From: engineering manager
Subject: kick-off, miniature motorised linear stage

Our dealers sell to laboratories and builders of small test and assembly machines. These customers want one compact powered axis that they can bolt down, fit with a camera, probe or small fixture, and run from their own cabinet. We expect to build 2,000 a year.

The stage needs a stroke of 100 mm. It carries 3 kg level, with the load's centre up to 40 mm from the middle of its fixing holes, or 1 kg upright. An upright load must stay where it is when the power fails. The stage must push 30 N while moving, with peaks of 45 N, and reach 40 mm/s. The smallest commanded move is to be 0.02 mm or finer. A taught point, approached from either side, must repeat within a total band of 0.1 mm.

Customers set several axes side by side, so the whole stage, drive included, must fit in 215 mm length, 35 mm width and 50 mm height. Axes are also stacked, so keep each one below 0.6 kg.

The customer's cabinet gives 24 V, and the motor may take 5.2 W at standstill. The controller has no input for position feedback. The wiring must reach terminals 250 mm from the stage's drive end.

Existing machines fix these interfaces:
- Host plate: four M3 tapped holes on 20 x 100 mm, screwed from above.
- Load: four M4 screws on 20 x 15 mm.
- Dealers' limit-switch brackets: one M3 screw near each end, on either long side.

The stage works indoors at 10 to 35 °C in light dust, without coolant. It makes short moves through the working day and often stands still under power.

The designer's answer:

**What the loads ask**

1. I accelerate at 0.6 m/s², which reaches 40 mm/s in 0.07 s. Level, 3 kg needs 3 x 0.6 = 1.8 N plus about 2 N of guide friction. Upright, 1 kg and the carriage need about 1.09 x 10.4 + 2 = 13 N. The 30 N push and the 45 N peak therefore size the drive.

2. The offset load sizes the guide. I set the load holes 7.5 mm toward the tail from the guide's centre, so the worst moment is 29.4 N x 47.5 mm = 1.4 N m.

**Fitting 100 mm of stroke into 215 mm**

3. The motor sits in line with a screw that is its own shaft. The base is 162 mm long and the motor 32 mm, 194 mm in all. A separate screw would need a coupling of about 20 mm and a thrust bearing of about 5 mm, which makes 219 mm. A motor folded alongside makes the stage 30 + 28 = 58 mm wide.

4. The end plates leave 148 mm between them. The carriage is 38.5 mm long, and the nut's screw heads stand 3.3 mm ahead of it, so 106.2 mm remains from stop to stop. The rated stroke keeps 3.1 mm clear of each stop.

**A screw that holds without power**

5. I choose a trapezoidal screw, 8 mm across with one 1.5 mm start. Its helix angle is atan(1.5 / (π x 7.25)) = 3.8°. With an assumed greased friction of 0.12 the friction angle is 7.1°, so on paper the load stays put. A ball screw runs back under an upright load and needs a brake, for which only 21 mm is left behind the motor.

6. The lead is settled from both sides. At 1.5 mm, 40 mm/s is 1,600 rpm. A 1 mm lead needs 2,400 rpm, where a small stepper has little torque left. A 4 mm lead has a helix angle of about 10° and runs back. A 2 mm lead would turn at only 1,200 rpm, but it needs a friction of 0.09, too near the assumed 0.12 for a load that could fall on a hand. 1.5 mm needs only tan 3.8° x cos 15° = 0.064. Before release the thrust must be tested at 1,600 rpm. The torque I count on falls short, so unless the test shows 0.022 N m for 30 N and 0.033 N m for the 45 N peak, the motor must become the 45 mm long one of the same frame, with a winding that gives them at that speed, which makes the stage 207 mm long.

7. Without a feedback input, I choose a stepper. At 200 steps a turn, one step is 1.5 / 200 = 0.0075 mm.

8. Thrust F needs a torque of F x 3.6 mm x tan(3.8° + 7.1°): 0.021 N m at 30 N and 0.031 N m at 45 N. A 28 mm stepper holds 0.06 N m. I count on 0.027 N m at 1,200 rpm, less at 1,600 rpm, and 0.042 N m when stepping slowly, all to be tested. The next standard frame is 35.2 mm square and just too wide.

9. The motor's front bearing takes thrust both ways. A wave washer preloads it with only 15 N, so a threaded ring also locks its outer ring. The tail bearing, a 605ZZ, is bonded to the screw's journal. Its outer ring floats in the tail plate with 0.5 mm behind it, so the screw can lengthen.

**Keeping the load off the screw**

10. One 12 mm profile rail with a short block carries all moments. Along the 21.7 mm steel block, 1.4 N m is a couple of about 65 N. With the load offset sideways, 29.4 N x 40 mm across ball rows 12.5 mm apart is about 94 N. The block is rated at 2.84 kN. Two round rods with plain bushes lose on play: 0.03 mm over a 38.5 mm carriage moves a load 40 mm up by another 0.03 mm. With the nut's backlash that exceeds the 0.1 mm band.

11. The nut is black acetal. Its thread has 0.085 mm of axial backlash, which allows 0.085 / (2 x tan 15°) = 0.16 mm of side play. That play absorbs errors between the screw and the rail. Less backlash would repeat better but bind sooner.

**Putting the screw on the rail's line**

12. Each end plate stands in a step cut in the base. A 5.92 mm key there enters the plate's 6 mm keyway, and the step's shoulder squares the plate. Keys and rail seat are cut together. A pilot on the nut centres it in the carriage.

13. Thrust acts 23 mm above the plate's foot. At 45 N the moment is 1.04 N m, and the foot section, 18 mm wide net and 7 mm thick, sees about 7 MPa. The foot screws have a lever of at least 3 mm, so they share about 345 N. At 1 N m each M3 clamps with about 1,700 N.

**Making 2,000 a year**

- Base: 6063-T6 extrusion, sawn, milled and cross-drilled. The die gives channel, lips and underside hollow; milling gives the accurate seat, steps and keys. In steel it would weigh 175 g more and take the stage to about 0.64 kg.
- Motor plate, tail plate and carriage: 6061-T6 flat bar, milled in three set-ups each and anodised black. Their bores need machining anyway, so casting saves little.
- Nut: turned from bar, with pilot and thread in one chucking so that they share an axis. Turning also lets the thread be matched to each lot of screws.
- Label: die-cut PET film.
- Bought: motor complete with screw and 300 mm leads, rail and block, tail bearing, and socket-head screws.

**Wiring**

The four leads leave under the motor's rear, 13 mm above the host. They end bare for the driver's terminals. No cable moves with the carriage. The driver is set to 0.67 A a phase in motion and to drop to 0.5 A at standstill.

**Assembly and service**

1. Screw the rail to the base with its six screws, then run the block on. The lead screw would later block the driver.
2. Screw the motor to its plate from the inner side. Screw the nut into the carriage at 0.12 N m.
3. Grease the screw, wind the carriage on and bond the tail bearing.
4. Lower this group onto the base and fasten the motor plate from below.
5. Slide the tail plate over key and bearing, and fasten it from below.
6. Screw the carriage to the block last, when both plates hold the screw. Run the full stroke, then stick on the label.

Host screws go in with the carriage near mid-stroke. Screw and guide are regreased every three months.

**Check against the brief**

| Target | Verdict |
|---|---|
| 100 mm stroke | Met: 106.2 mm between stops |
| 3 kg level, 40 mm offset | Met: about 94 N from the sideways offset and 29 N of weight, against the block's 2.84 kN |
| 1 kg upright | 13 N, inside the 27 N I count on at full speed; to be tested with the drive |
| Holds without power | To be tested: needs thread friction above 0.064; if the load slips, the drive needs a brake, which is not in the model |
| 30 N, 45 N, 40 mm/s | Missed at full speed unless the thrust test shows more torque than I count on: with 2 N of guide friction added, 30 N needs 0.022 N m at 1,600 rpm, and at the power I count on at 1,200 rpm the motor has 0.027 x 1,200 / 1,600 = 0.020 N m, enough for about 27 N; the 45 N peak, also to be tested, has a margin of 29% on an assumed motor figure when stepping slowly, but at 1,600 rpm it needs 0.033 N m and is missed |
| 0.02 mm move | Met as a commanded step: 0.0075 mm |
| 0.1 mm band | Missed once worn; to be tested when new, as backlash already takes up to 0.09 mm |
| 215 x 35 x 50 mm | Met: 194 x 30 x 43.1 mm, or 207 mm long if the thrust test calls for the longer motor |
| 0.6 kg | Met: about 0.46 kg, over my own aim of 0.40 kg |
| 24 V, 5.2 W | Met with the driver's drop to 0.5 A a phase at standstill: 2 x 0.5² x 5.8 Ω x 1.4 = 4.1 W even 100 °C warmer, for a quarter less holding torque. At 0.67 A it would be 2 x 0.67² x 5.8 Ω = 5.2 W with cold windings and too much once warm, as copper's resistance rises about 4% per 10 °C |
| No feedback input | Met: the stepper runs open-loop |
| Terminals at 250 mm | Met: 300 mm leads |
| Host, load and bracket holes | Met: four 3.4 mm holes on 20 x 100 mm, four M4 on 20 x 15 mm, and one M3 13 mm from each end of the base on both sides |
| Dust, temperature, daily duty | To be tested; block and bearings are sealed or shielded, but screw and rail are open |
| 2,000 a year | Processes chosen for it; not costed |

**Weak spots**

- Wear will use up the small reserve in the repeat band. Approaching from one side removes the backlash. The brief allows either side, so before release the nut must be split, to reset its backlash at each regreasing. How its halves are set and locked with the carriage on the screw has to be worked out, and a wear test must show if each regreasing is often enough.
- In height, my worst-case sum of errors about equals the nut's side play, so every stage needs the full-stroke run. If one binds, the height tolerances of plates and carriage must be tightened.
- The motor plate stands 4.5 mm above the load face, so a flat load plate cannot overhang it without a spacer at least 5 mm thick. It clears the tail plate by 1 mm.
- The plates' screws are reached only with the stage off its host, and the bonded tail bearing needs a puller.
- At the tail stop the block's wiper overhangs the rail by 0.6 mm. Within the rated stroke it does not.

Three changes are still open and not in the model: the split nut, the 45 mm motor if the thrust test calls for it, and a brake if the upright load slips. That motor's mass and standstill power have yet to be worked out, and so has room for the brake: 21 mm is left behind the present motor and 8 mm behind the longer one.

design.py (build123d, millimetres) builds the pieces and their assembly, and ends with product, the parts list, where each made piece names the folder of its shop programs. Its other words: bodies: what moves as one, the first standing still; joins: how the copies of a body hold; joints: a tree, each at 0 in the pose drawn; after: joints that move first; flexible: thin and springy; stops: copies that meet at the end of a range; couples: gears, screws, belts and cables; order: each copy with the way it comes from, and how far; show: about six seconds of the product at work; stands: false if it is held, hung or bolted down; mounted: what a wall, door or bench holds; along: threaded on before the wire is fixed; carries: the load of its use; yearly: how many are made in a year; spec: the ratings, loads, sizes and flows of such a product; lead: screwed in along its way; drives: what moves each axis; tools: tool points with their payload; harnesses: wires and cables with their ends, holds and runs, cut to length; tolerances: datums, sizes and fits that matter, by piece. Part 1 of 2:

FILE: design.py
import math

from build123d import *


# Miniature lead-screw stage, 194 long with its motor. y runs from the motor's face to the tail, x across, z up.
WIDTH = 30
LENGTH = 162
AXIS_Z = 29  # height of the screw
CARRIAGE_Y = 73.5  # where the carriage's motor side stands
LEAD_IN = 0.3  # chamfer at bores, spigots and shaft ends
EDGE = 0.2  # broken edges
M3, M3_CORE, M3_CLEAR, M3_HEAD_H = 3, 2.5, 3.4, 3
M25, M25_CLEAR = 2.5, 2.7
HEAD_KNURLS, HEAD_KNURL_R, HEAD_KNURL_DEPTH = 32, 0.5, 0.04  # straight knurl on the cap screws' heads

LEDGE_Z = 9.3
LIP_Z, LIP_W, LIP_FOOT = 11.5, 1, 1.5  # the guide block passes 0.4 inside each lip
SEAT_Z, SEAT_W = 8, 12.06  # seat for a miniature rail of size 12
RELIEF_W, RELIEF_H, RELIEF_SLOPE = 13, 3.5, 0.5  # hollow in the underside
PROFILE_R = 0.4
STEP_Z = 6  # each plate stands in a step, whose shoulder squares it
KEY_W, KEY_PLAY = 6, 0.08  # a key stands in each step, cut with the rail's seat, and centres the plate on the rail
KEY_RELIEF = 2.8  # the cutter runs out into the shoulder beside the key
FACE_BAND, SEAT_ZONE = 0.02, 0.04  # plus or minus on steps, keys and keyways, and the position of the plates' bored seats
MOUNT_X, MOUNT_Y, MOUNT_SINK_D = 20, 100, 6.5
SINK_D, SINK_DEPTH = 6, 3.3
SWITCH_Y, SWITCH_Z = 13, 6.8  # M3 holes for limit-switch brackets
SWITCH_THREAD, SWITCH_DRILL = 5, 6

# End plates
PLATE_T, PLATE_R = 7, 2
MOTOR_PLATE_TOP, TAIL_PLATE_TOP = 43, 37.5
FOOT_X, FOOT_Y = 21.5, 4  # two M3 from below
FOOT_THREAD, FOOT_DRILL = 6.5, 8
PILOT_PLAY, PILOT_SEAT, MOTOR_PLATE_HOLE = 0.02, 2.5, 14
TAIL_HOLE = 12  # behind the bearing

# Guide: miniature profile rail 12 with its short block (MGN12C)
RAIL_L, RAIL_W, RAIL_H, RAIL_CHAMFER = 143, 12, 8, 0.4
RAIL_PITCH, RAIL_HOLES = 25, 6
RAIL_HOLE, RAIL_SINK_D, RAIL_SINK = 3.5, 6, 4.5
GUIDE_H, GUIDE_GAP, GUIDE_PLAY = 13, 3, 0.15
BLOCK_W, BLOCK_L = 27, 21.7
BLOCK_X, BLOCK_Y, BLOCK_THREAD = 20, 15, 3.5
RETURN_W, RETURN_H, RETURN_L = 26.6, 9.6, 5.3
WIPER_T, WIPER_PLAY = 1.2, 0.03
WIPER_SCREW, WIPER_SCREW_L, WIPER_SCREW_X, WIPER_SCREW_Z = 1.6, 8, 16.6, 10.4
WIPER_SCREW_DEPTH = 1.7
OIL_D, OIL_Z = 1, 10.4
BALL_D, BALLS, BALL_PLAY = 2.38, 22, 0.02  # one circuit on each side
RACE_X, RACE_Z = 6.25, 5.8
RETURN_R = 2  # half the way from the race to the return bore
RETAINER_D, RETAINER_X, RETAINER_OVER, RETAINER_HOOK = 0.3, 4.85, 4.2, 3

# Carriage
CARRIAGE_L, CARRIAGE_H = 38.5, 17.5
SKIRT_H, SKIRT_PLAY = 1, 0.1
CARRIAGE_SINK_D, CARRIAGE_SINK = 6, 4.5  # for the knurled head of ISO 4762 M3
LOAD_D, LOAD_CORE, LOAD_X, LOAD_Y = 4, 3.3, 20, 15
LOAD_THREAD, LOAD_DRILL = 8, 10

# Screw and nut: Tr8 x 1.5 with the profile of ISO 2901, right-handed; the screw is rolled, and comes as the motor's shaft
SCREW_D, SCREW_ROOT, LEAD = 7.95, 6.2, 1.5
NUT_MINOR, NUT_MAJOR, NUT_MOUTH = 6.6, 8.3, 8.5  # clear of the screw's root over the side play; both ends are countersunk past the thread's root
THREAD_ANGLE = 30
SCREW_TIP, NUT_TIP = 0.511, 0.511  # groove floors
BACKLASH_MIN, BACKLASH_MAX = 0.08, 0.09  # at 20 C: room for the warm nut's growth and for its offset from the screw
SCREW_END, THREAD_START = 160.5, 7
NECK_D, COLLAR_D, COLLAR_L = 5.3, 7, 1.5
CENTRE_DEPTH, CENTRE_ANGLE = 1.8, 60
TAIL_JOURNAL_D, TAIL_SHOULDER_D = 4.98, 7  # 5 f7, with room for retaining compound; the shoulder meets the inner ring alone
JOURNAL_D, JOURNAL_L = 6, 8  # h5 seat for the front bearing, which passes over the knurl
SHAFT_D, SHAFT_END = 5, -31  # h5 seat for the rear bearing; the rotor slides over it and centres on it
KNURL_D, KNURL_L = 5.04, 9  # straight knurl, whose crests rise to 5.1 and cut into the rotor's bore
FLANGE_D, FLANGE_FLATS, FLANGE_R, FLANGE_PROUD = 22, 15.6, 2, 0.3
FLANGE_T, NUT_L, BARREL_D = 3.5, 16, 11.3
NUT_BORE, NUT_PILOT_D, NUT_PILOT_L = 11.5, 11.48, 4  # the nut's pilot centres it in the carriage's H7 bore
NUT_PLAY = 0.25  # a side, round the flange and its screws
NUT_X, NUT_Z = 14.4, 8
NUT_THREAD, NUT_DRILL = 8.5, 9.25  # from the carriage's face

# Motor: NEMA 11 face, hybrid stepper of 200 steps, bought whole with its screw and leads
MOTOR_W, MOTOR_CHAMFER, MOTOR_R = 28, 2, 1.5
MOTOR_HOLES, PILOT_D, PILOT_H = 23, 22, 2
FRONT_CAP_L, STATOR_L, REAR_CAP_L = 7, 15, 10
CAP_HOLE = 9
NOTCH_R, NOTCH_DEPTH = 3, 3  # corners of the rear cap, round the tie screws' heads
DRAFT_OUT, DRAFT_IN, CAST_R = 1.5, 3, 0.8
SEAM, REAR_EDGE_R = 0.15, 0.4  # the front cap's seam on the stator, and the blend round the rear cap's back
POCKET_AF, POCKET_R, CAP_FLOOR = 25.4, 1.5, 2  # room for the coil ends
BOSS_D, SPIGOT_H, SPIGOT_PLAY = 16.6, 0.7, 0.02  # the caps centre in the stator's bore
STATOR_BORE, YOKE_AF, POLES, POLE_W = 16, 24.4, 8, 2.6
SHOE_W, SHOE_BACK, POLE_TEETH = 5.4, 9, 6
ROTOR_TEETH, SLOT_W, SLOT_DEPTH = 50, 0.55, 0.45
LINER, LINER_L, RIM_H = 0.3, 7.3, 3.2  # insulators
COIL_BUILD, COIL_L, COIL_R = 1.8, 2.5, 10.6  # 62 turns of AWG32
LINK_D = 0.3  # wire from coil to coil
POLE_A, POLE_B = 135, 360  # angles of the poles at which each phase's two ends come out
POST_D, PEG_D, PEG_H, PEG_R = 2, 1, 1.2, 11.9  # two pegs carry the board
ROTOR_D, ROTOR_L, ROTOR_BORE, CUP_L = 15.86, 12.4, 5.02, 6
MAGNET_D, MAGNET_BORE, MAGNET_T = 13, 6, 2
BOARD_AF, BOARD_R, BOARD_BORE = 24.2, 1.5, 17.8  # 0.39 clear of the rear cap's wall and boss
BOARD_T, BOARD_HORN, PEG_HOLE = 0.8, -3, 1.1
PAD_PITCH, PAD_HOLE = 1.8, 0.7
BUSH_W, BUSH_WEDGE = 6.4, 20  # width at the motor's side and flare inward
BUSH_AT, BUSH_NOSE_D, BUSH_NOSE_L = 4.6, 4.8, 2
BUSH_BORE, BUSH_SQUEEZE = 2, 0.4  # as moulded: 14% under the four leads, and 12% wider than its notch
BUSH_LIP, BUSH_LIP_T = 1.2, 1.2  # a flange on the motor's outside keeps the bush from being pushed in
TIE_L, MOTOR_SCREW_L, SHORT_SCREW_L, CARRIAGE_SCREW_L = 25, 10, 8, 16
LABEL_W, LABEL_L, LABEL_T, LABEL_R, LABEL_Y = 21, 31, 0.1, 1, -13.4

# Motor bearings: the front one is held on both sides of both rings and takes the thrust both ways; the rear one floats
BEARING_D, BEARING_BALLS, BEARING_BALL = 13, 8, 2
FRONT_BORE, FRONT_RING, FRONT_W, FRONT_RACE = 6, 8.2, 5, 9.5  # bearing 686ZZ
REAR_BORE, REAR_RING, REAR_W, REAR_RACE = 5, 7.6, 4, 9  # bearing 695ZZ
RING_EDGE, SHIELD_T, SHIELD_GAP = 0.15, 0.25, 0.1
SEAT_PLAY = 0.01  # H7
LOCK_D, LOCK_PITCH, LOCK_THREAD, LOCK_DRILL = 14, 0.5, 3.2, 4  # thread for the lock ring, from the spigot's end
LOCK_BORE, LOCK_NOSE_D, LOCK_NOSE_L = 11.2, 12.8, 1  # the ring's nose bears on the outer ring alone
LOCK_SLOT_W, LOCK_SLOT_DEPTH = 1.5, 1  # for a flat driver
FRONT_SPACER_D, FRONT_SPACER_BORE, FRONT_SPACER_L = 8.2, 6.1, 4
REAR_SPACER_D, REAR_SPACER_BORE, REAR_SPACER_L = 7, 5.1, 5
WAVE_D, WAVE_BORE, WAVE_T = 12.6, 10, 0.2
WAVE_H, WAVE_FREE = 0.8, 1.18

# Tail bearing 605ZZ: its inner ring is fast on the screw's journal, and its outer ring floats in the plate
TAIL_BEARING_D = 14
BEAD_D, BEAD_BORE, BEAD_H = 10, 8.4, 0.2  # ring pressed into each shield
TAIL_BORE, TAIL_RING, TAIL_W = 5, 7.4, 5
TAIL_RACE, TAIL_BALLS, TAIL_BALL = 9.6, 8, 2.38
TAIL_FLOAT = 0.5  # room behind the outer ring, so that the motor alone takes the thrust

# Worked out from the sizes above
BLOCK_TOP = SEAT_Z + GUIDE_H
BLOCK_MID = CARRIAGE_Y + CARRIAGE_L / 2
PLATE_AXIS = AXIS_Z - STEP_Z
CARRIAGE_AXIS = AXIS_Z - BLOCK_TOP
NUT_Y = CARRIAGE_Y - FLANGE_PROUD
NUT_POCKET = FLANGE_T - FLANGE_PROUD
NUT_HOLE = M3 + 2 * NUT_PLAY
KEY_X, KEY_H = (KEY_W - KEY_PLAY) / 2, SEAT_Z - STEP_Z
TAIL_Y = LENGTH - PLATE_T
TAIL_SEAT, TAIL_SEAT_L = TAIL_BEARING_D + SEAT_PLAY, TAIL_W + TAIL_FLOAT
SCREW_TURN = -360 * ((NUT_Y / LEAD + 0.5) % 1)  # sets the screw's ridge in the nut's groove
STATOR_REAR = -FRONT_CAP_L - STATOR_L
STATOR_MID = -FRONT_CAP_L - STATOR_L / 2
FRONT_BEARING_Y = STATOR_MID + ROTOR_L / 2 + FRONT_SPACER_L
REAR_BEARING_Y = STATOR_MID - ROTOR_L / 2 - REAR_SPACER_L - REAR_W
COLLAR_Y = FRONT_BEARING_Y + FRONT_W
JOURNAL_Y, KNURL_Y = COLLAR_Y - JOURNAL_L, STATOR_MID - KNURL_L / 2
FRONT_SEAT = COLLAR_Y + FRONT_CAP_L
LOCK_L, LOCK_CORE = SPIGOT_H + FRONT_SEAT - FRONT_W, LOCK_D - LOCK_PITCH
REAR_SEAT = STATOR_REAR - REAR_BEARING_Y + WAVE_H
TRAVEL = [PLATE_T + M3_HEAD_H - NUT_Y, TAIL_Y - CARRIAGE_Y - CARRIAGE_L]


def grid(across, along):
    return [(i * across / 2, j * along / 2) for i, j in ((-1, -1), (1, -1), (1, 1), (-1, 1))]


def polar(radius, degrees):
    return radius * math.cos(math.radians(degrees)), radius * math.sin(math.radians(degrees))


RAIL_SPOTS = [(0, (k - (RAIL_HOLES - 1) / 2) * RAIL_PITCH) for k in range(RAIL_HOLES)]
MOUNT_SPOTS = grid(MOUNT_X, MOUNT_Y)
FOOT_SPOTS = grid(FOOT_X, LENGTH - 2 * FOOT_Y)
SWITCH_SPOTS = grid(WIDTH, LENGTH - 2 * SWITCH_Y)
BLOCK_SPOTS = grid(BLOCK_X, BLOCK_Y)
LOAD_SPOTS = [(x, y + LOAD_Y / 2) for x, y in grid(LOAD_X, LOAD_Y)]
NUT_SPOTS = grid(NUT_X, NUT_Z)
MOTOR_SPOTS = grid(MOTOR_HOLES, MOTOR_HOLES)
LEAD_PADS = [((k - 1.5) * PAD_PITCH, -COIL_R) for k in range(4)]
PADS_A, PADS_B = ([polar(COIL_R, 270 + side * a) for a in (40, 50)] for side in (-1, 1))
PEG_SPOTS = [polar(PEG_R, 270 + side * 1.5 * 360 / POLES) for side in (-1, 1)]

UP = (Align.CENTER, Align.CENTER, Align.MIN)
STANDING = (Align.CENTER, Align.MIN)
OUTWARD = (Align.MIN, Align.CENTER)


def slope(degrees):
    return math.tan(math.radians(degrees))


def rims(part, diameter, axis, at):
    """The round edges of one diameter that lie at a place along an axis."""
    round_edges = part.edges().filter_by(GeomType.CIRCLE).filter_by(lambda e: abs(2 * e.radius - diameter) < 0.001)
    return round_edges.filter_by_position(axis, at - 0.001, at + 0.001)


# ---------------------------------------------------------------- frame


def base_section(seat_w=SEAT_W, seat_z=SEAT_Z):
    """Section of the extrusion, as a sketch in (x, z)."""
    side = WIDTH / 2
    half = [(RELIEF_W / 2 - RELIEF_SLOPE, RELIEF_H), (RELIEF_W / 2, 0), (side, 0), (side, LIP_Z), (side - LIP_W, LIP_Z),
            (side - LIP_FOOT, LEDGE_Z), (seat_w / 2, LEDGE_Z), (seat_w / 2, seat_z)]
    with BuildSketch() as section:
        Polygon(*half, *[(-x, z) for x, z in reversed(half)], align=None)
        fillet(section.vertices().filter_by(lambda v: abs(abs(v.X) - seat_w / 2) > 0.001), PROFILE_R)
    return section.sketch


def plate_step():
    """What is cut from one end of the base, from the shoulder at y = 0 outward: all above the step's floor but the key."""
    with BuildPart() as step:
        with BuildSketch():
            Rectangle(WIDTH, PLATE_T, align=STANDING)
            with GridLocations(2 * KEY_X + KEY_RELIEF, 0, 2, 1):
                Circle(KEY_RELIEF / 2)
        extrude(amount=LIP_Z)
        with BuildSketch() as key:
            Rectangle(2 * KEY_X, PLATE_T, align=STANDING)
            chamfer(key.vertices().group_by(Axis.Y)[-1], LEAD_IN)
        extrude(amount=KEY_H, mode=Mode.SUBTRACT)
    return step.part


def make_base():
    step = plate_step()
    with BuildPart() as base:
        with BuildSketch(Plane.XZ):
            add(base_section())
        extrude(amount=LENGTH / 2, both=True)
        chamfer(base.edges().filter_by(Axis.Y).filter_by(lambda e: abs(e.center().X) < SEAT_W and e.center().Z > SEAT_Z + 1), LEAD_IN)
        with Locations((0, 0, STEP_Z)), PolarLocations(LENGTH / 2 - PLATE_T, 2, 90), Locations(Rot(0, 0, -90)):
            add(step, mode=Mode.SUBTRACT)
        with Locations(Plane.XY.offset(SEAT_Z)), Locations(*RAIL_SPOTS):
            Hole(M3 / 2)
        with Locations(Plane.XY.offset(LEDGE_Z)), Locations(*MOUNT_SPOTS):
            CounterBoreHole(M3_CLEAR / 2, MOUNT_SINK_D / 2, SINK_DEPTH)
        with Locations(Rot(180, 0, 0)), Locations(*FOOT_SPOTS):
            CounterBoreHole(M3_CLEAR / 2, SINK_D / 2, SINK_DEPTH)
        with Locations(*[Plane((x, y, SWITCH_Z), z_dir=(x, 0, 0)) for x, y in SWITCH_SPOTS]):
            CounterBoreHole(M3_CORE / 2, M3 / 2, SWITCH_THREAD, SWITCH_DRILL)
    return base.part


def plate_outline(top):
    with BuildSketch() as outline:
        with Locations((0, -PLATE_AXIS)):
            Rectangle(WIDTH, top - STEP_Z, align=STANDING)
        fillet(outline.vertices().group_by(Axis.Y)[-1], PLATE_R)
    return outline.sketch


def plate_blank(top, foot_y):
    """An end plate about the screw's axis, from y = 0 to its thickness, with the keyway and the holes in its foot."""
    with BuildPart() as plate:
        with BuildSketch(Plane.XZ):
            add(plate_outline(top))
            with Locations((0, -PLATE_AXIS)):
                SlotCenterToCenter(2 * KEY_H, KEY_W, rotation=90, mode=Mode.SUBTRACT)
        extrude(amount=-PLATE_T)
        chamfer(plate.edges().filter_by(Axis.Y).group_by(Axis.Z)[0].sort_by(Axis.X)[1:3], LEAD_IN)
        with Locations(Location((0, foot_y, -PLATE_AXIS), (180, 0, 0))), GridLocations(FOOT_X, 0, 2, 1):
            CounterBoreHole(M3_CORE / 2, M3 / 2, FOOT_THREAD, FOOT_DRILL)
    return plate.part


def make_motor_plate():
    with BuildPart() as plate:
        add(plate_blank(MOTOR_PLATE_TOP, FOOT_Y))
        with Locations(Plane.XZ):  # NEMA 11: pilot 22, four M2.5 on a square of 23
            CounterBoreHole(MOTOR_PLATE_HOLE / 2, (PILOT_D + PILOT_PLAY) / 2, PILOT_SEAT)
            with Locations(*MOTOR_SPOTS):
                Hole(M25_CLEAR / 2)
        chamfer(rims(plate, PILOT_D + PILOT_PLAY, Axis.Y, 0), LEAD_IN)
    return plate.part


def make_tail_plate():
    with BuildPart() as plate:
        add(plate_blank(TAIL_PLATE_TOP, PLATE_T - FOOT_Y))
        with Locations(Plane.XZ):  # H7 seat for bearing 605
            CounterBoreHole(TAIL_HOLE / 2, TAIL_SEAT / 2, TAIL_SEAT_L)
        chamfer(rims(plate, TAIL_SEAT, Axis.Y, 0), LEAD_IN)
    return plate.part


# ---------------------------------------------------------------- carriage, nut and screw


def flange_outline():
    with BuildSketch() as flange:
        Circle(FLANGE_D / 2)
        Rectangle(WIDTH, FLANGE_FLATS, mode=Mode.INTERSECT)
        fillet(flange.vertices().filter_by(lambda v: abs(v.Y) > 1), FLANGE_R)
    return flange.sketch


def flange_pocket():
    """Takes the nut's flange, and runs out through the carriage's underside."""
    with BuildSketch() as pocket:
        Circle(FLANGE_D / 2 + NUT_PLAY)
        with Locations((0, FLANGE_FLATS / 2 + NUT_PLAY)):
            Rectangle(WIDTH, FLANGE_D, align=STANDING, mode=Mode.SUBTRACT)
        fillet(pocket.vertices().group_by(Axis.Y)[-1], FLANGE_R + NUT_PLAY)
    return pocket.sketch


def make_carriage():
    face = Plane((0, -CARRIAGE_L / 2, CARRIAGE_AXIS), x_dir=(1, 0, 0), z_dir=(0, -1, 0))
    with BuildPart() as carriage:
        with Locations((0, 0, -SKIRT_H)):
            Box(WIDTH, CARRIAGE_L, CARRIAGE_H + SKIRT_H, align=UP)
            Box(BLOCK_W + SKIRT_PLAY, CARRIAGE_L, SKIRT_H, align=UP, mode=Mode.SUBTRACT)
        chamfer(carriage.edges().filter_by(Axis.Y).group_by(Axis.Z)[0].sort_by(Axis.X)[1:3], LEAD_IN)
        with BuildSketch(face):
            add(flange_pocket())
        extrude(amount=-NUT_POCKET, mode=Mode.SUBTRACT)
        with Locations(face):
            Hole(NUT_BORE / 2)
            with Locations(*NUT_SPOTS):
                CounterBoreHole(M3_CORE / 2, M3 / 2, NUT_THREAD, NUT_DRILL)
        chamfer(rims(carriage, NUT_BORE, Axis.Y, NUT_POCKET - CARRIAGE_L / 2), LEAD_IN)
        with Locations((0, 0, CARRIAGE_H)):
            with Locations(*BLOCK_SPOTS):  # MGN12C: four M3 on 20 x 15
                CounterBoreHole(M3_CLEAR / 2, CARRIAGE_SINK_D / 2, CARRIAGE_SINK)
            with Locations(*LOAD_SPOTS):
                CounterBoreHole(LOAD_CORE / 2, LOAD_D / 2, LOAD_THREAD, LOAD_DRILL)
    return carriage.part


def thread_groove(floor_d, mouth_d, tip):
    """One turn of the trapezoidal groove, from its floor to a little past the crests."""
    floor, mouth = floor_d / 2, mouth_d / 2 + math.copysign(0.1, mouth_d - floor_d)
    narrow = tip / 2
    wide = narrow + abs(mouth - floor) * slope(THREAD_ANGLE / 2)
    with BuildPart() as groove:
        with BuildLine() as turn:
            Helix(LEAD, LEAD, floor)
        with BuildSketch(Plane.XZ):
            Polygon((floor, -narrow), (mouth, -wide), (mouth, wide), (floor, narrow), align=None)
        sweep(path=turn.line, is_frenet=True)
    return groove.part


def thread_turns(start, end):
    return [(0, 0, k * LEAD) for k in range(math.floor(start / LEAD) - 1, math.ceil(end / LEAD) + 1)]


def screw_outline():
    """Half the screw's section, as (radius, z), from the rotor's end to the tail."""
    shaft, knurl, journal, collar, neck, crest = (d / 2 for d in (SHAFT_D, KNURL_D, JOURNAL_D, COLLAR_D, NECK_D, SCREW_D))
    shoulder, tail = TAIL_SHOULDER_D / 2, TAIL_JOURNAL_D / 2
    centre = CENTRE_DEPTH * slope(CENTRE_ANGLE / 2)
    return [(0, SHAFT_END + CENTRE_DEPTH), (centre, SHAFT_END), (shaft - LEAD_IN, SHAFT_END), (shaft, SHAFT_END + LEAD_IN),
            (shaft, KNURL_Y), (knurl, KNURL_Y), (knurl, KNURL_Y + KNURL_L), (shaft, KNURL_Y + KNURL_L),
            (shaft, JOURNAL_Y), (journal, JOURNAL_Y + journal - shaft), (journal, COLLAR_Y), (collar, COLLAR_Y),
            (collar, COLLAR_Y + COLLAR_L), (neck, COLLAR_Y + COLLAR_L), (neck, THREAD_START), (crest, THREAD_START + crest - neck),
            (crest, TAIL_Y - crest + shoulder), (shoulder, TAIL_Y), (tail, TAIL_Y), (tail, SCREW_END - LEAD_IN), (tail - LEAD_IN, SCREW_END),
            (centre, SCREW_END), (0, SCREW_END - CENTRE_DEPTH)]


def make_lead_screw():
    groove = thread_groove(SCREW_ROOT, SCREW_D, SCREW_TIP)
    with BuildPart() as screw:
        with BuildSketch(Plane.XZ):
            Polygon(*screw_outline(), align=None)
        revolve(axis=Axis.Z)
        with Locations(*thread_turns(THREAD_START, TAIL_Y)):
            add(groove, mode=Mode.SUBTRACT)
    return screw.part


def make_nut():
    groove = thread_groove(NUT_MAJOR, NUT_MINOR, NUT_TIP)
    with BuildPart() as nut:
        with BuildSketch():
            add(flange_outline())
            with Locations(*NUT_SPOTS):
                Circle(NUT_HOLE / 2, mode=Mode.SUBTRACT)
        extrude(amount=FLANGE_T)
        Cylinder(BARREL_D / 2, NUT_L, align=UP)
        chamfer(rims(nut, BARREL_D, Axis.Z, NUT_L), LEAD_IN)
        Cylinder(NUT_PILOT_D / 2, FLANGE_T + NUT_PILOT_L, align=UP)
        with Locations((0, 0, FLANGE_T + NUT_PILOT_L)):
            Cone(NUT_PILOT_D / 2, BARREL_D / 2, LEAD_IN, align=UP)
        with Locations(Rot(180, 0, 0), Pos(0, 0, NUT_L)):
            CounterSinkHole(NUT_MINOR / 2, NUT_MOUTH / 2, NUT_L / 2, 90)
        with Locations(*thread_turns(0, NUT_L)):
            add(groove, mode=Mode.SUBTRACT)
    return nut.part


# ---------------------------------------------------------------- motor


def motor_outline():
    with BuildSketch() as outline:
        Rectangle(MOTOR_W, MOTOR_W)
        chamfer(outline.vertices(), MOTOR_CHAMFER)
        fillet(outline.vertices(), MOTOR_R)
    return outline.sketch


def octagon(across_flats):
    with BuildSketch() as shape:
        RegularPolygon(across_flats / 2, POLES, major_radius=False, rotation=180 / POLES)
    return shape.sketch


def cap_shell(length):
    """A cap as cast, from the stator's face outward: walls, floor and bearing boss."""
    with BuildPart() as shell:
        extrude(motor_outline(), amount=length, taper=DRAFT_OUT)
        with BuildSketch() as pocket:
            add(octagon(POCKET_AF))
            fillet(pocket.vertices(), POCKET_R)
        extrude(amount=length - CAP_FLOOR, taper=DRAFT_IN, mode=Mode.SUBTRACT)
        Cone(BOSS_D / 2, BOSS_D / 2 + length * slope(DRAFT_IN), length, align=UP)
        fillet(shell.faces().filter_by(Plane.XY).group_by(Axis.Z)[1].edges(), CAST_R)
    return shell.part


def bush_wedge(width):
    """The dovetail by which the rear cap's lower wall holds the lead bush."""
    inner, outer = POCKET_AF / 2 - 1, MOTOR_W / 2 + 1
    half = [(width / 2 + (MOTOR_W / 2 - r) * slope(BUSH_WEDGE), -r) for r in (outer, inner)]
    with BuildPart() as wedge:
        with BuildSketch():
            Polygon(*half, *[(-x, y) for x, y in reversed(half)], align=None)
        extrude(amount=REAR_CAP_L - CAP_FLOOR, taper=DRAFT_IN)
    return wedge.part


def rear_shell():
    """The rear cap's shell with its cast notches for the screw heads and the lead bush."""
    side = 4 * NOTCH_R
    with BuildPart() as shell:
        add(cap_shell(REAR_CAP_L))
        add(bush_wedge(BUSH_W), mode=Mode.SUBTRACT)
        with BuildSketch(Plane.XY.offset(REAR_CAP_L)):
            with GridLocations(MOTOR_HOLES + side / 2, MOTOR_HOLES + side / 2, 2, 2):
                RectangleRounded(side, side, NOTCH_R)
        extrude(amount=-NOTCH_DEPTH, taper=DRAFT_IN, mode=Mode.SUBTRACT)
        fillet(shell.edges().group_by(Axis.Z)[-1], REAR_EDGE_R)
    return shell.part


def machined_cap(shell, seat_depth, corner_hole):
    with BuildPart() as cap:
        add(shell)
        with Locations((0, 0, -SPIGOT_H)):
            Cylinder((STATOR_BORE - SPIGOT_PLAY) / 2, SPIGOT_H, align=UP)
        Hole((BEARING_D + SEAT_PLAY) / 2, seat_depth)  # seat for bearing 686 or 695
        Hole(CAP_HOLE / 2)
        chamfer(cap.edges().group_by(Axis.Z)[0], LEAD_IN)
        with Locations(*MOTOR_SPOTS):
            Hole(corner_hole / 2)
    return cap.part


def make_front_cap():
    with BuildPart() as shell:
        add(cap_shell(FRONT_CAP_L))
        rim = shell.faces().group_by(Axis.Z)[0].sort_by(lambda face: face.bounding_box().diagonal)[-1]
        chamfer(rim.outer_wire().edges(), SEAM)
        with Locations((0, 0, FRONT_CAP_L)):
            Cylinder(PILOT_D / 2, PILOT_H, align=UP)
        chamfer(shell.edges().group_by(Axis.Z)[-1], LEAD_IN)
    with BuildPart() as cap:
        add(machined_cap(shell.part, FRONT_SEAT, M25))
        with Locations(Location((0, 0, -SPIGOT_H), (180, 0, 0))):
            CounterBoreHole(LOCK_CORE / 2, LOCK_D / 2, LOCK_THREAD, LOCK_DRILL)
    return cap.part


def make_rear_cap():
    return machined_cap(rear_shell(), REAR_SEAT, M25_CLEAR)


def make_lead_bush():
    side = Plane((0, -MOTOR_W / 2, BUSH_AT), x_dir=(1, 0, 0), z_dir=(0, -1, 0))
    notch_l = REAR_CAP_L - CAP_FLOOR
    with BuildPart() as bush:
        add(bush_wedge(BUSH_W + 2 * BUSH_SQUEEZE))
        with BuildSketch(side):
            Rectangle(MOTOR_W, MOTOR_W)
        extrude(amount=(POCKET_AF - MOTOR_W) / 2, mode=Mode.INTERSECT)
        with Locations(Location((0, -MOTOR_W / 2, 0), (90 - DRAFT_OUT, 0, 0))), Locations((0, notch_l / 2, 0)):
            Box(BUSH_W + 2 * BUSH_LIP, notch_l + 2 * BUSH_LIP, BUSH_LIP_T, align=UP)
        with Locations(side):
            Cylinder(BUSH_NOSE_D / 2, BUSH_NOSE_L, align=UP)
            Hole(BUSH_BORE / 2)
        fillet(rims(bush, BUSH_NOSE_D, Axis.Y, -MOTOR_W / 2 - BUSH_NOSE_L), 0.5)
    return bush.part


def make_lock_ring():
    with BuildPart() as ring:
        Cylinder(LOCK_NOSE_D / 2, LOCK_NOSE_L, align=UP)
        with Locations((0, 0, LOCK_NOSE_L)):
            Cylinder(LOCK_D / 2, LOCK_L - LOCK_NOSE_L, align=UP)
        chamfer(rims(ring, LOCK_D, Axis.Z, LOCK_NOSE_L), LEAD_IN)
        Hole(LOCK_BORE / 2)
        with Locations((0, 0, LOCK_L - LOCK_SLOT_DEPTH)):
            Box(2 * LOCK_D, LOCK_SLOT_W, LOCK_SLOT_DEPTH, align=UP, mode=Mode.SUBTRACT)
    return ring.part


def sleeve(outside, bore, length):
    with BuildPart() as spacer:
        Cylinder(outside / 2, length, align=UP)
        Hole(bore / 2)
    return spacer.part


def make_front_spacer():
    return sleeve(FRONT_SPACER_D, FRONT_SPACER_BORE, FRONT_SPACER_L)


def make_rear_spacer():
    return sleeve(REAR_SPACER_D, REAR_SPACER_BORE, REAR_SPACER_L)


def board_outline():
    with BuildSketch() as outline:
        add(octagon(BOARD_AF))
        fillet(outline.vertices(), BOARD_R)
        Circle(BOARD_BORE / 2, mode=Mode.SUBTRACT)
        with Locations((0, BOARD_HORN)):
            Rectangle(MOTOR_W, MOTOR_W, align=STANDING, mode=Mode.SUBTRACT)
    return outline.sketch


def make_junction_board():
    with BuildPart() as board:
        extrude(board_outline(), amount=BOARD_T)
        with Locations(*LEAD_PADS, *PADS_A, *PADS_B):
            Hole(PAD_HOLE / 2)
        with Locations(*PEG_SPOTS):
            Hole(PEG_HOLE / 2)
    return board.part


def make_label():
    with BuildPart() as label:
        with BuildSketch():
            RectangleRounded(LABEL_W, LABEL_L, LABEL_R)
        extrude(amount=LABEL_T)
    return label.part


def make_stator():
    tooth = 360 / ROTOR_TEETH
    slots = [Rot(0, 0, p * 360 / POLES + (k - POLE_TEETH / 2) * tooth) for p in range(POLES) for k in range(1, POLE_TEETH)]
    with BuildPart() as stator:
        with BuildSketch():
            add(motor_outline())
            add(octagon(YOKE_AF), mode=Mode.SUBTRACT)
            with PolarLocations(0, POLES):
                Rectangle(YOKE_AF / 2, POLE_W, align=OUTWARD)
                Rectangle(SHOE_BACK, SHOE_W, align=OUTWARD)
            Circle(STATOR_BORE / 2, mode=Mode.SUBTRACT)
            with Locations(*slots), Locations((STATOR_BORE / 2, 0)):
                Rectangle(2 * SLOT_DEPTH, SLOT_W, mode=Mode.SUBTRACT)
            with Locations(*MOTOR_SPOTS):
                Circle(M25_CLEAR / 2, mode=Mode.SUBTRACT)
        extrude(amount=STATOR_L / 2, both=True)
    return stator.part


def make_insulator():
    with BuildPart() as insulator:
        with BuildSketch(Plane.XY.offset(-LINER_L)):  # walls that line the yoke and the backs of the shoes
            add(octagon(YOKE_AF))
            add(octagon(YOKE_AF - 2 * LINER), mode=Mode.SUBTRACT)
            with PolarLocations(SHOE_BACK, POLES):
                Rectangle(LINER, SHOE_W + 2 * LINER, align=OUTWARD)
        extrude(amount=LINER_L + RIM_H)
        with Locations((0, 0, -LINER_L)), PolarLocations(COIL_R, POLES):  # a saddle over each pole
            Box(YOKE_AF / 2 - SHOE_BACK, POLE_W + 2 * LINER, LINER_L + LINER, align=UP)
            Box(YOKE_AF / 2 - SHOE_BACK + 1, POLE_W, LINER_L, align=UP, mode=Mode.SUBTRACT)
        with Locations((0, 0, LINER)), Locations(*PEG_SPOTS):
            Cylinder(POST_D / 2, RIM_H - LINER, align=UP)
            Cylinder(PEG_D / 2, RIM_H - LINER + PEG_H, align=UP)
    return insulator.part


def winding(first_pole, link_r):
    """Four coils on every second pole, linked in series at the front."""
    core_w, core_l = POLE_W + 2 * LINER, STATOR_L + 2 * LINER
    crown = core_l / 2 + COIL_BUILD
    with BuildPart() as coil:
        with BuildSketch(Plane.YZ.offset(COIL_R)):
            RectangleRounded(core_w + 2 * COIL_BUILD, 2 * crown, COIL_BUILD + LINER)
            Rectangle(core_w, core_l, mode=Mode.SUBTRACT)
        extrude(amount=COIL_L / 2, both=True)
        with Locations((link_r, 0, -crown)):
            Cylinder(LINK_D, 5 * LINK_D)
    with BuildPart() as phase:
        with PolarLocations(0, POLES // 2, first_pole):
            add(coil.part)
        with BuildSketch(Plane.XZ.rotated((0, 0, first_pole))):
            with Locations((link_r, -crown - 1.5 * LINK_D)):
                Circle(LINK_D / 2)
        revolve(axis=Axis.Z, revolution_arc=270)
    return phase.part


def make_winding_a():
    return winding(POLE_A, COIL_R - COIL_L / 4)


def make_winding_b():
    return winding(POLE_B, COIL_R + COIL_L / 4)


def make_rotor_cup():
    with BuildPart() as cup:
        with BuildSketch(Plane.XY.offset(ROTOR_L / 2 - CUP_L)):
            Circle(ROTOR_D / 2)
            Circle(ROTOR_BORE / 2, mode=Mode.SUBTRACT)
            with PolarLocations(ROTOR_D / 2, ROTOR_TEETH):
                Rectangle(2 * SLOT_DEPTH, SLOT_W, mode=Mode.SUBTRACT)
        extrude(amount=CUP_L)
        Cylinder(MAGNET_D / 2, MAGNET_T, mode=Mode.SUBTRACT)
        chamfer(rims(cup, ROTOR_BORE, Axis.Z, ROTOR_L / 2), LEAD_IN)
    return cup.part


def make_rotor_magnet():
    with BuildPart() as magnet:
        Cylinder(MAGNET_D / 2, MAGNET_T)
        Hole(MAGNET_BORE / 2)
    return magnet.part


def make_wave_washer():
    """At its free height, so that it presses on ring and cap."""
    rise = (WAVE_FREE - WAVE_T) / 2
    turns = [math.radians(a) for a in range(0, 360, 10)]
    waves = [Edge.make_spline([(d / 2 * math.cos(a), d / 2 * math.sin(a), rise + rise * math.cos(3 * a)) for a in turns], periodic=True)
             for d in (WAVE_BORE, WAVE_D)]
    with BuildPart() as washer:
        extrude(Face.make_surface_from_curves(*waves), amount=WAVE_T, dir=(0, 0, 1))
    return washer.part


# ---------------------------------------------------------------- guide


def rail_section(play=0):
    with BuildSketch() as section:
        Rectangle(RAIL_W + 2 * play, RAIL_H + play, align=STANDING)
        chamfer(section.vertices(), RAIL_CHAMFER)
        with Locations((0, RACE_Z)), GridLocations(2 * RACE_X, 0, 2, 1):
            Circle(BALL_D / 2 + BALL_PLAY - play, mode=Mode.SUBTRACT)
    return section.sketch


def make_rail():
    with BuildPart() as rail:
        with BuildSketch(Plane.XZ):
            add(rail_section())
            with Locations((0, RACE_Z)), GridLocations(2 * RETAINER_X, 0, 2, 1):
                Rectangle(2 * RETAINER_D, 2 * RETAINER_D, mode=Mode.SUBTRACT)
        extrude(amount=RAIL_L / 2, both=True)
        with Locations((0, 0, RAIL_H)), Locations(*RAIL_SPOTS):
            CounterBoreHole(RAIL_HOLE / 2, RAIL_SINK_D / 2, RAIL_SINK)
        chamfer(rims(rail, RAIL_SINK_D, Axis.Z, RAIL_H), LEAD_IN)
    return rail.part


def saddle(width, height, corner):
    """Section of the guide block's parts, which straddle the rail."""
    with BuildSketch() as section:
        with Locations((0, GUIDE_GAP)):
            Rectangle(width, height, align=STANDING)
        chamfer(section.vertices(), corner)
    return section.sketch


WIPER_SPOTS = [(side * WIPER_SCREW_X / 2, WIPER_SCREW_Z) for side in (-1, 1)]


def make_guide_block():
    with BuildPart() as block:
        with BuildSketch(Plane.XZ):
            add(saddle(BLOCK_W, GUIDE_H - GUIDE_GAP, LEAD_IN))
            add(rail_section(GUIDE_PLAY), mode=Mode.SUBTRACT)
            with Locations(*[(side * x, RACE_Z) for side in (-1, 1) for x in (RACE_X, RACE_X + 2 * RETURN_R)]):
                Circle(BALL_D / 2 + BALL_PLAY, mode=Mode.SUBTRACT)
        extrude(amount=BLOCK_L / 2, both=True)
        with Locations((0, 0, GUIDE_H)), Locations(*BLOCK_SPOTS):
            Hole(M3 / 2, BLOCK_THREAD)
        with Locations(Plane.XZ.offset(BLOCK_L / 2), Plane.XZ.offset(-BLOCK_L / 2)), Locations(*WIPER_SPOTS):
            Hole(WIPER_SCREW / 2, WIPER_SCREW_DEPTH)
    return block.part


def make_return_cap():
    with BuildPart() as cap:
        with BuildSketch(Plane.XZ):
            add(saddle(RETURN_W, RETURN_H, RAIL_CHAMFER))
            add(rail_section(GUIDE_PLAY), mode=Mode.SUBTRACT)
            with Locations(*WIPER_SPOTS):
                Circle(WIPER_SCREW / 2 + 0.1, mode=Mode.SUBTRACT)
            with Locations((0, OIL_Z)):
                Circle(OIL_D / 2, mode=Mode.SUBTRACT)
        extrude(amount=-RETURN_L)
        with Locations((0, 0, RACE_Z)), GridLocations(2 * (RACE_X + RETURN_R), 0, 2, 1):
            Torus(RETURN_R, BALL_D / 2 + 0.1, mode=Mode.SUBTRACT)
        with Locations((0, RETAINER_OVER, RACE_Z)):
            Cylinder(RETAINER_D / 2, 2 * (RETAINER_X + RETAINER_HOOK), rotation=(0, 90, 0), mode=Mode.SUBTRACT)
    return cap.part


def make_wiper():
    with BuildPart() as wiper:
        with BuildSketch(Plane.XZ):
            add(saddle(RETURN_W, RETURN_H, RAIL_CHAMFER))
            add(rail_section(WIPER_PLAY), mode=Mode.SUBTRACT)
            with Locations(*WIPER_SPOTS):
                Circle(WIPER_SCREW / 2 + 0.1, mode=Mode.SUBTRACT)
            with Locations((0, OIL_Z)):
                Circle(OIL_D / 2, mode=Mode.SUBTRACT)
        extrude(amount=-WIPER_T)
    return wiper.part


def make_ball_circuit():
    with BuildSketch() as track:
        SlotCenterToCenter(BLOCK_L, 2 * RETURN_R, rotation=90)
    with BuildPart() as balls:
        with Locations(*[track.wire() @ (k / BALLS) for k in range(BALLS)]):
            Sphere(BALL_D / 2)
    return balls.part


def make_ball_retainer():
    end = BLOCK_L / 2 + RETAINER_OVER
    with BuildPart() as retainer:
        with BuildLine() as wire:
            FilletPolyline((RETAINER_HOOK, -end), (0, -end), (0, end), (RETAINER_HOOK, end), radius=RETAINER_D)
        with BuildSketch(Plane((RETAINER_HOOK, -end, 0), z_dir=(-1, 0, 0))):
            Circle(RETAINER_D / 2)
        sweep(path=wire.line)
    return retainer.part


# ---------------------------------------------------------------- standard parts


def plain_ring(bore, outside, width):
    with BuildPart() as ring:
        Cylinder(outside / 2, width, align=UP)
        Hole(bore / 2)
        chamfer(ring.edges().filter_by(GeomType.CIRCLE), RING_EDGE)
    return ring.part


def make_inner_ring(bore, shoulder, width, race, ball=BEARING_BALL):
    with BuildPart() as ring:
        add(plain_ring(bore, shoulder, width))
        with Locations((0, 0, width / 2)):
            Torus(race / 2, ball / 2 + BALL_PLAY, mode=Mode.SUBTRACT)
    return ring.part


def make_outer_ring(shoulder, outside, width, race, balls, ball=BEARING_BALL):
    """With the bearing's balls, and its two shields a little below the ring's faces."""
    land = 2 * race - shoulder
    with BuildPart() as ring:
        add(plain_ring(shoulder + 2 * SHIELD_GAP, outside, width))
        with Locations((0, 0, 0), (0, 0, width)):
            Hole(land / 2, SHIELD_T)
        with Locations((0, 0, width / 2)):
            Cylinder(land / 2, width - 4 * SHIELD_T, mode=Mode.SUBTRACT)
            with PolarLocations(race / 2, balls, 180 / balls):
                Sphere(ball / 2, rotation=(0, 0, 180))
    return ring.part


def make_tail_outer_ring():
    with BuildPart() as ring:
        add(make_outer_ring(TAIL_RING, TAIL_BEARING_D, TAIL_W, TAIL_RACE, TAIL_BALLS, TAIL_BALL))
        with BuildSketch(Plane.XY.offset(SHIELD_T - BEAD_H), Plane.XY.offset(TAIL_W - SHIELD_T)):
            Circle(BEAD_D / 2)
            Circle(BEAD_BORE / 2, mode=Mode.SUBTRACT)
        extrude(amount=BEAD_H)
    return ring.part


def make_cap_screw(d, length):
    head, key = {M25: (4.5, 2), M3: (5.5, 2.5)}[d]  # ISO 4762
    with BuildPart() as screw:
        Cylinder(head / 2, d, align=UP)
        with Locations((0, 0, -length)):
            Cylinder(d / 2, length, align=UP)
        ends = screw.edges().filter_by(GeomType.CIRCLE).sort_by(Axis.Z)
        chamfer([ends[0], ends[-1]], d / 10)
        with BuildSketch(Plane.XY.offset(d)):
            RegularPolygon(key / 2, 6, major_radius=False)
        extrude(amount=-0.55 * d, mode=Mode.SUBTRACT)
        with BuildSketch(Plane.XY.offset(d)):
            with PolarLocations(head / 2 + HEAD_KNURL_R - HEAD_KNURL_DEPTH, HEAD_KNURLS, 180 / HEAD_KNURLS):
                Circle(HEAD_KNURL_R)
        extrude(amount=-0.85 * d, mode=Mode.SUBTRACT)
    return screw.part


def make_pan_screw(d, length):
    head, high = {WIPER_SCREW: (3.2, 1.3), M25: (4.5, 1.7)}[d]  # ISO 7045, and the small head of JIS B 1111
    with BuildPart() as screw:
        Cylinder(head / 2, high, align=UP)
        fillet(screw.edges().sort_by(Axis.Z)[-1], high / 2)
        with Locations((0, 0, -length)):
            Cylinder(d / 2, length, align=UP)
        with Locations((0, 0, high)), PolarLocations(0, 2, angular_range=180):
            Box(d, d / 4, high, mode=Mode.SUBTRACT)
    return screw.part


# ---------------------------------------------------------------- assembly


def to_tail(y, x=0, z=0, turn=0):
    """A place beside or on the screw's axis, with the piece's z toward the tail."""
    return Location((x, y, AXIS_Z + z), (-90, 0, turn))


def to_rear(y, x=0, z=0, turn=0):
    """The same, with the piece's z toward the motor's rear."""
    return Location((x, y, AXIS_Z + z), (90, 0, turn))

if __name__ == "__main__":
    short_screw, carriage_screw = make_cap_screw(M3, SHORT_SCREW_L), make_cap_screw(M3, CARRIAGE_SCREW_L)
    motor_screw, tie_screw = make_cap_screw(M25, MOTOR_SCREW_L), make_pan_screw(M25, TIE_L)
    wiper_screw = make_pan_screw(WIPER_SCREW, WIPER_SCREW_L)
    return_cap, wiper, ball_circuit, ball_retainer = make_return_cap(), make_wiper(), make_ball_circuit(), make_ball_retainer()
    insulator, rotor_cup = make_insulator(), make_rotor_cup()
    block_halves = [Location((0, BLOCK_MID, SEAT_Z), (0, 0, turn)) for turn in (0, 180)]
    assembly = Compound(children=[
        Location((0, LENGTH / 2, 0)) * make_base(),  # Base-1
        Location((0, 0, AXIS_Z)) * make_motor_plate(),  # Motor plate-1
        Location((0, TAIL_Y, AXIS_Z)) * make_tail_plate(),  # Tail plate-1
        *[Location((x, LENGTH / 2 + y, SINK_DEPTH), (180, 0, 0)) * short_screw for x, y in FOOT_SPOTS],  # Plate screw
        Location((0, LENGTH / 2, SEAT_Z)) * make_rail(),  # Rail-1
        *[Location((x, LENGTH / 2 + y, SEAT_Z + RAIL_H - RAIL_SINK)) * short_screw for x, y in RAIL_SPOTS],  # Rail screw
        block_halves[0] * make_guide_block(),  # Guide block-1
        *[half * Pos(0, BLOCK_L / 2, 0) * return_cap for half in block_halves],  # Return cap
        *[half * Pos(0, BLOCK_L / 2 + RETURN_L, 0) * wiper for half in block_halves],  # Wiper
        *[half * Location((x, BLOCK_L / 2 + RETURN_L + WIPER_T, z), (-90, 0, 0)) * wiper_screw for half in block_halves for x, z in WIPER_SPOTS],  # Wiper screw
        *[half * Pos(RACE_X + RETURN_R, 0, RACE_Z) * ball_circuit for half in block_halves],  # Ball circuit
        *[half * Pos(RETAINER_X, 0, RACE_Z) * ball_retainer for half in block_halves],  # Ball retainer
        Location((0, BLOCK_MID, BLOCK_TOP)) * make_carriage(),  # Carriage-1
        *[Location((x, BLOCK_MID + y, BLOCK_TOP + CARRIAGE_H - CARRIAGE_SINK)) * carriage_screw for x, y in BLOCK_SPOTS],  # Carriage screw
        to_tail(NUT_Y) * make_nut(),  # Nut-1
        *[to_rear(NUT_Y, x, z) * short_screw for x, z in NUT_SPOTS],  # Nut screw
        to_tail(0, turn=SCREW_TURN) * make_lead_screw(),  # Lead screw-1
        to_tail(TAIL_Y) * make_tail_outer_ring(),  # Tail bearing outer ring-1
        to_tail(TAIL_Y) * make_inner_ring(TAIL_BORE, TAIL_RING, TAIL_W, TAIL_RACE, TAIL_BALL),  # Tail bearing inner ring-1
        to_tail(-FRONT_CAP_L) * make_front_cap(),  # Front cap-1
        to_rear(STATOR_REAR) * make_rear_cap(),  # Rear cap-1
        to_rear(STATOR_MID) * make_stator(),  # Stator-1
        *[place * insulator for place in (to_tail(-FRONT_CAP_L), to_rear(STATOR_REAR))],  # Insulator
        to_rear(STATOR_MID) * make_winding_a(),  # Winding A-1
        to_rear(STATOR_MID) * make_winding_b(),  # Winding B-1
        to_rear(STATOR_REAR - RIM_H) * make_junction_board(),  # Junction board-1
        to_rear(STATOR_REAR) * make_lead_bush(),  # Lead bush-1
        *[place * rotor_cup for place in (to_tail(STATOR_MID), to_rear(STATOR_MID, turn=180 / ROTOR_TEETH))],  # Rotor cup
        to_tail(STATOR_MID) * make_rotor_magnet(),  # Rotor magnet-1
        to_rear(FRONT_BEARING_Y) * make_front_spacer(),  # Front spacer-1
        to_tail(REAR_BEARING_Y + REAR_W) * make_rear_spacer(),  # Rear spacer-1
        to_tail(FRONT_BEARING_Y) * make_inner_ring(FRONT_BORE, FRONT_RING, FRONT_W, FRONT_RACE),  # Front bearing inner ring-1
        to_tail(FRONT_BEARING_Y) * make_outer_ring(FRONT_RING, BEARING_D, FRONT_W, FRONT_RACE, BEARING_BALLS),  # Front bearing outer ring-1
        to_rear(FRONT_BEARING_Y) * make_lock_ring(),  # Lock ring-1
        to_tail(REAR_BEARING_Y) * make_inner_ring(REAR_BORE, REAR_RING, REAR_W, REAR_RACE),  # Rear bearing inner ring-1
        to_tail(REAR_BEARING_Y) * make_outer_ring(REAR_RING, BEARING_D, REAR_W, REAR_RACE, BEARING_BALLS),  # Rear bearing outer ring-1
        to_rear(REAR_BEARING_Y + (WAVE_FREE - WAVE_H) / 2) * make_wave_washer(),  # Wave washer-1
        *[to_rear(STATOR_REAR - REAR_CAP_L + NOTCH_DEPTH, x, z) * tie_screw for x, z in MOTOR_SPOTS],  # Tie screw
        *[to_tail(PLATE_T, x, z) * motor_screw for x, z in MOTOR_SPOTS],  # Motor screw
        Location((0, LABEL_Y, AXIS_Z + MOTOR_W / 2)) * make_label(),  # Label-1
    ])


def copies(name, count, first=1):
    return [f"{name}-{k}" for k in range(first, first + count)]


def tapped(d, pitch, start, end):
    return {"male": False, "d": d, "pitch": pitch, "from": start, "to": end}


def close_faces(points):
    return [{"at": point, "place": FACE_BAND} for point in points]


def plate_tolerances(seat_d, seat_depth, inner_y):
    """An end plate is measured from its foot, its keyway and the face that meets the base's shoulder."""
    flanks = [[side * KEY_W / 2, PLATE_T / 2, KEY_H / 2 - PLATE_AXIS] for side in (-1, 1)]
    return {"datums": [[KEY_W, PLATE_T / 2, -PLATE_AXIS], flanks[0], [FOOT_X / 2, inner_y, KEY_H - PLATE_AXIS]],
            "features": [{"at": [0, seat_depth / 2, 0], "d": seat_d, "size": "H7", "position": SEAT_ZONE}, *close_faces(flanks)]}


BLOCK = "miniature profile rail carriage MGN12C, light preload, 2.84 kN"
MOTOR = "lead screw stepper motor NEMA 11, 28 x 32, 0.67 A, 5.8 ohm, 0.06 N m, rolled Tr8 x 1.5 with end journal, 300 mm leads"
TAIL_BEARING = "ball bearing 605ZZ 5 x 14 x 5"
BLOCK_PARTS = ["Guide block-1", *copies("Return cap", 2), *copies("Wiper", 2), *copies("Wiper screw", 4), *copies("Ball circuit", 2),
               *copies("Ball retainer", 2)]
CASE_PARTS = ["Front cap-1", "Rear cap-1", "Stator-1", *copies("Insulator", 2), "Winding A-1", "Winding B-1", "Junction board-1", "Lead bush-1",
              "Front bearing outer ring-1", "Rear bearing outer ring-1", "Lock ring-1", "Wave washer-1", *copies("Tie screw", 4)]
ROTOR_PARTS = ["Lead screw-1", *copies("Rotor cup", 2), "Rotor magnet-1", "Front spacer-1", "Rear spacer-1",
               "Front bearing inner ring-1", "Rear bearing inner ring-1"]
ABOVE, BELOW, TAIL, REAR = [0, 0, 1], [0, 0, -1], [0, 1, 0], [0, -1, 0]
BOARD_Y, LEADS_Y = STATOR_REAR - RIM_H - BOARD_T, STATOR_REAR - BUSH_AT
LEADS_X, LEADS_Z = -WIDTH / 2 - 1.8, 1.3
LEADS_WAY = [[x, y, LEADS_Z] for x, y in ((-6, LEADS_Y + 10), (LEADS_X, -4), (LEADS_X, 135), (LEADS_X - 8, 135), (LEADS_X - 8, 120),
                                          (LEADS_X - 3, 105), (LEADS_X - 3, 18))]
PHASE_AMPS = 0.67


def behind_stator(angle, height):
    x, z = polar(COIL_R, angle)
    return [x, STATOR_REAR - height, AXIS_Z + z]


def winding_ends(phase, pole, pads, length, way):
    """The two ends of a phase's magnet wire, as the motor's maker leads them from its coil to the board."""
    x, z = (sum(axis) / len(pads) for axis in zip(*pads))
    return {"name": f"Winding ends {phase}", "after": "Junction board-1",
            "ends": {"coil": {"on": f"Winding {phase}-1", "by": "lead", "at": behind_stator(pole, LINER + COIL_BUILD), "out": REAR, "pitch": 1},
                     "board": {"on": "Junction board-1", "by": "lead", "at": [x, BOARD_Y, AXIS_Z + z], "out": REAR,
                               "pins": {str(k): [u, BOARD_Y, AXIS_Z + v] for k, (u, v) in enumerate(pads, 1)}}},
            "runs": [["coil", length, *[behind_stator(angle, RIM_H + 3) for angle in way], "board"]],
            # The wire is enamelled and has no jacket
            "wires": [[f"{phase}{k}", f"coil.{k}", f"board.{k}", "AWG32 orange", PHASE_AMPS] for k in (1, 2)]}


product = {
    "name": "Miniature lead-screw linear stage, 30 wide, 100 stroke",
    "yearly": 2000,
    "pieces": {
        "Base": {"folder": "base", "material": "aluminium 6063-T6", "finish": "aluminium"},
        "Motor plate": {"folder": "motor_plate", "material": "aluminium 6061-T6", "finish": "black anodised"},
        "Tail plate": {"folder": "tail_plate", "material": "aluminium 6061-T6", "finish": "black anodised"},
        "Carriage": {"folder": "carriage", "material": "aluminium 6061-T6", "finish": "black anodised"},
        "Nut": {"folder": "nut", "material": "acetal (POM)", "finish": "black plastic"},
        "Label": {"folder": "label", "material": "PET", "finish": "white plastic"},
        "Rail": {"bought": "miniature profile rail MGN12, 143 long", "material": "bearing steel", "finish": "ground steel", "grams": 93},
        "Guide block": {"bought": BLOCK, "material": "bearing steel", "finish": "ground steel", "grams": 28, "threads": [
            *[tapped(M3, 0.5, [x, y, GUIDE_H], [x, y, GUIDE_H - BLOCK_THREAD]) for x, y in BLOCK_SPOTS],
            *[tapped(WIPER_SCREW, 0.35, [x, end * BLOCK_L / 2, z], [x, end * (BLOCK_L / 2 - WIPER_SCREW_DEPTH), z])
              for end in (-1, 1) for x, z in WIPER_SPOTS]]},
        "Return cap": {"bought": BLOCK, "material": "acetal (POM)", "finish": "#2f8a4a plastic", "grams": 1.2},
        "Wiper": {"bought": BLOCK, "material": "rubber NBR", "finish": "#c8201e plastic", "grams": 0.3},
        "Wiper screw": {"bought": BLOCK, "material": "stainless steel 304", "finish": "stainless steel", "grams": 0.15, "threads": [
            {"male": True, "d": WIPER_SCREW, "pitch": 0.35, "from": [0, 0, 0], "to": [0, 0, -WIPER_SCREW_L]}]},
        "Ball circuit": {"bought": BLOCK, "material": "bearing steel", "finish": "chrome", "grams": 1.2},
        "Ball retainer": {"bought": BLOCK, "material": "stainless spring steel 301", "finish": "stainless steel", "grams": 0.02},
        "Lead screw": {"bought": MOTOR, "material": "stainless steel 303", "finish": "stainless steel", "grams": 54.1},
        "Front cap": {"bought": MOTOR, "material": "aluminium A380", "finish": "black paint", "grams": 9.2, "threads": [
            tapped(M25, 0.45, [x, y, 0], [x, y, FRONT_CAP_L]) for x, y in MOTOR_SPOTS]},
        "Rear cap": {"bought": MOTOR, "material": "aluminium A380", "finish": "black paint", "grams": 9.9},
        "Tie screw": {"bought": MOTOR, "material": "cold-heading steel C10C", "finish": "zinc steel", "grams": 1, "threads": [
            {"male": True, "d": M25, "pitch": 0.45, "from": [0, 0, 0], "to": [0, 0, -TIE_L]}]},
        "Stator": {"bought": MOTOR, "material": "laminated steel", "finish": "black paint", "grams": 42},
        "Insulator": {"bought": MOTOR, "material": "PA6-GF30", "finish": "white plastic", "grams": 0.5},
        "Winding A": {"bought": MOTOR, "material": "enamelled copper", "finish": "copper", "grams": 3.5},
        "Winding B": {"bought": MOTOR, "material": "enamelled copper", "finish": "copper", "grams": 3.5},
        "Junction board": {"bought": MOTOR, "material": "FR4", "finish": "green plastic", "grams": 0.13},
        "Lead bush": {"bought": MOTOR, "material": "rubber NBR", "finish": "black rubber", "grams": 0.23},
        "Rotor cup": {"bought": MOTOR, "material": "laminated steel", "finish": "ground steel", "grams": 6.8},
        "Rotor magnet": {"bought": MOTOR, "material": "neodymium", "finish": "nickel", "grams": 1.6},
        "Front spacer": {"bought": MOTOR, "material": "aluminium 6061-T6", "finish": "aluminium", "grams": 0.25},
        "Rear spacer": {"bought": MOTOR, "material": "acetal (POM)", "finish": "white plastic", "grams": 0.13},
        "Front bearing inner ring": {"bought": MOTOR, "material": "bearing steel", "finish": "ground steel", "grams": 0.8},
        "Front bearing outer ring": {"bought": MOTOR, "material": "bearing steel", "finish": "ground steel", "grams": 1.9},
        "Rear bearing inner ring": {"bought": MOTOR, "material": "bearing steel", "finish": "ground steel", "grams": 0.7},
        "Rear bearing outer ring": {"bought": MOTOR, "material": "bearing steel", "finish": "ground steel", "grams": 1.7},
        "Lock ring": {"bought": MOTOR, "material": "brass C360", "finish": "brass", "grams": 1.3},
        "Wave washer": {"bought": MOTOR, "material": "spring steel", "finish": "bright steel", "grams": 0.072, "flexible": True},
        "Tail bearing inner ring": {"bought": TAIL_BEARING, "material": "bearing steel", "finish": "ground steel", "grams": 0.9},
        "Tail bearing outer ring": {"bought": TAIL_BEARING, "material": "bearing steel", "finish": "ground steel", "grams": 2.6},
        "Rail screw": {"bought": "ISO4762 M3x8", "finish": "stainless steel"},
        "Plate screw": {"bought": "ISO4762 M3x8", "finish": "stainless steel"},
        "Nut screw": {"bought": "ISO4762 M3x8", "finish": "stainless steel"},
        "Carriage screw": {"bought": "ISO4762 M3x16", "finish": "stainless steel"},
        "Motor screw": {"bought": "ISO4762 M2.5x10", "finish": "stainless steel"},
    },
    "bodies": {
        "frame": ["Base-1"],
        "screw": [*ROTOR_PARTS, "Tail bearing inner ring-1"],
        "carriage": ["Carriage-1", "Nut-1", *copies("Nut screw", 4), *copies("Carriage screw", 4), *BLOCK_PARTS],
    },
    # All screws go in with medium thread locker, which stands in no join
    # M3 takes 1 N m and M2.5 0.4; the nut screws take 0.12, which is 14 MPa on the acetal.
    "joins": [
        ["Tail bearing inner ring-1", "Lead screw-1", "glue"],  # medium retaining compound, which a puller frees
        *[["Label-1", part, "glue"] for part in ("Stator-1", "Motor plate-1")],  # it also follows the caps' draft and sticks there
    ],
    "joints": [
        # The rated stroke of 100 lies inside the way from stop to stop.
        {"name": "travel", "type": "slide", "on": "frame", "moves": "carriage", "at": [0, BLOCK_MID, SEAT_Z + RACE_Z], "axis": TAIL, "range": TRAVEL},
        {"name": "screw", "type": "hinge", "on": "frame", "moves": "screw", "at": [0, 0, AXIS_Z], "axis": TAIL},
    ],
    "stops": [
        *[{"joint": "travel", "at": TRAVEL[0], "between": [head, "Motor plate-1"]} for head in copies("Nut screw", 4)],
        {"joint": "travel", "at": TRAVEL[1], "between": ["Carriage-1", "Tail plate-1"]},
    ],
    # The motor turns the screw and the carriage follows; couple and drive are stated from the travel's side
    "couples": [{"follows": "screw", "drive": "travel", "ratio": -360 / LEAD, "between": ["Lead screw-1", "Nut-1"]}],
    # Screw and nut run in PTFE-filled synthetic grease, NLGI 2, and the guide in lithium grease; both are renewed every three months.
    # Greased, the thread's friction is 0.12 and its efficiency 34%: 30 N asks 0.021 N m and 45 N 0.031, and it locks itself.
    # A stepper that holds 0.06 N m is counted on for 0.020 at 1,600 rpm and 0.042 when stepping slowly, both to be tested. At 0.6 m/s2, 3 kg on the level asks 4 N and 1 kg upright 13 N.
    "drives": [{"joint": "travel", "by": ["Stator-1", "Rotor cup-1"], "rated": 30, "peak": 45, "speed": 40, "brake": False}],
    "tools": [{"on": "Carriage-1", "at": [0, BLOCK_MID + LOAD_Y / 2, BLOCK_TOP + CARRIAGE_H], "payload_kg": 3}],
    "carries": [{"on": ["Carriage-1"], "newtons": 30}],
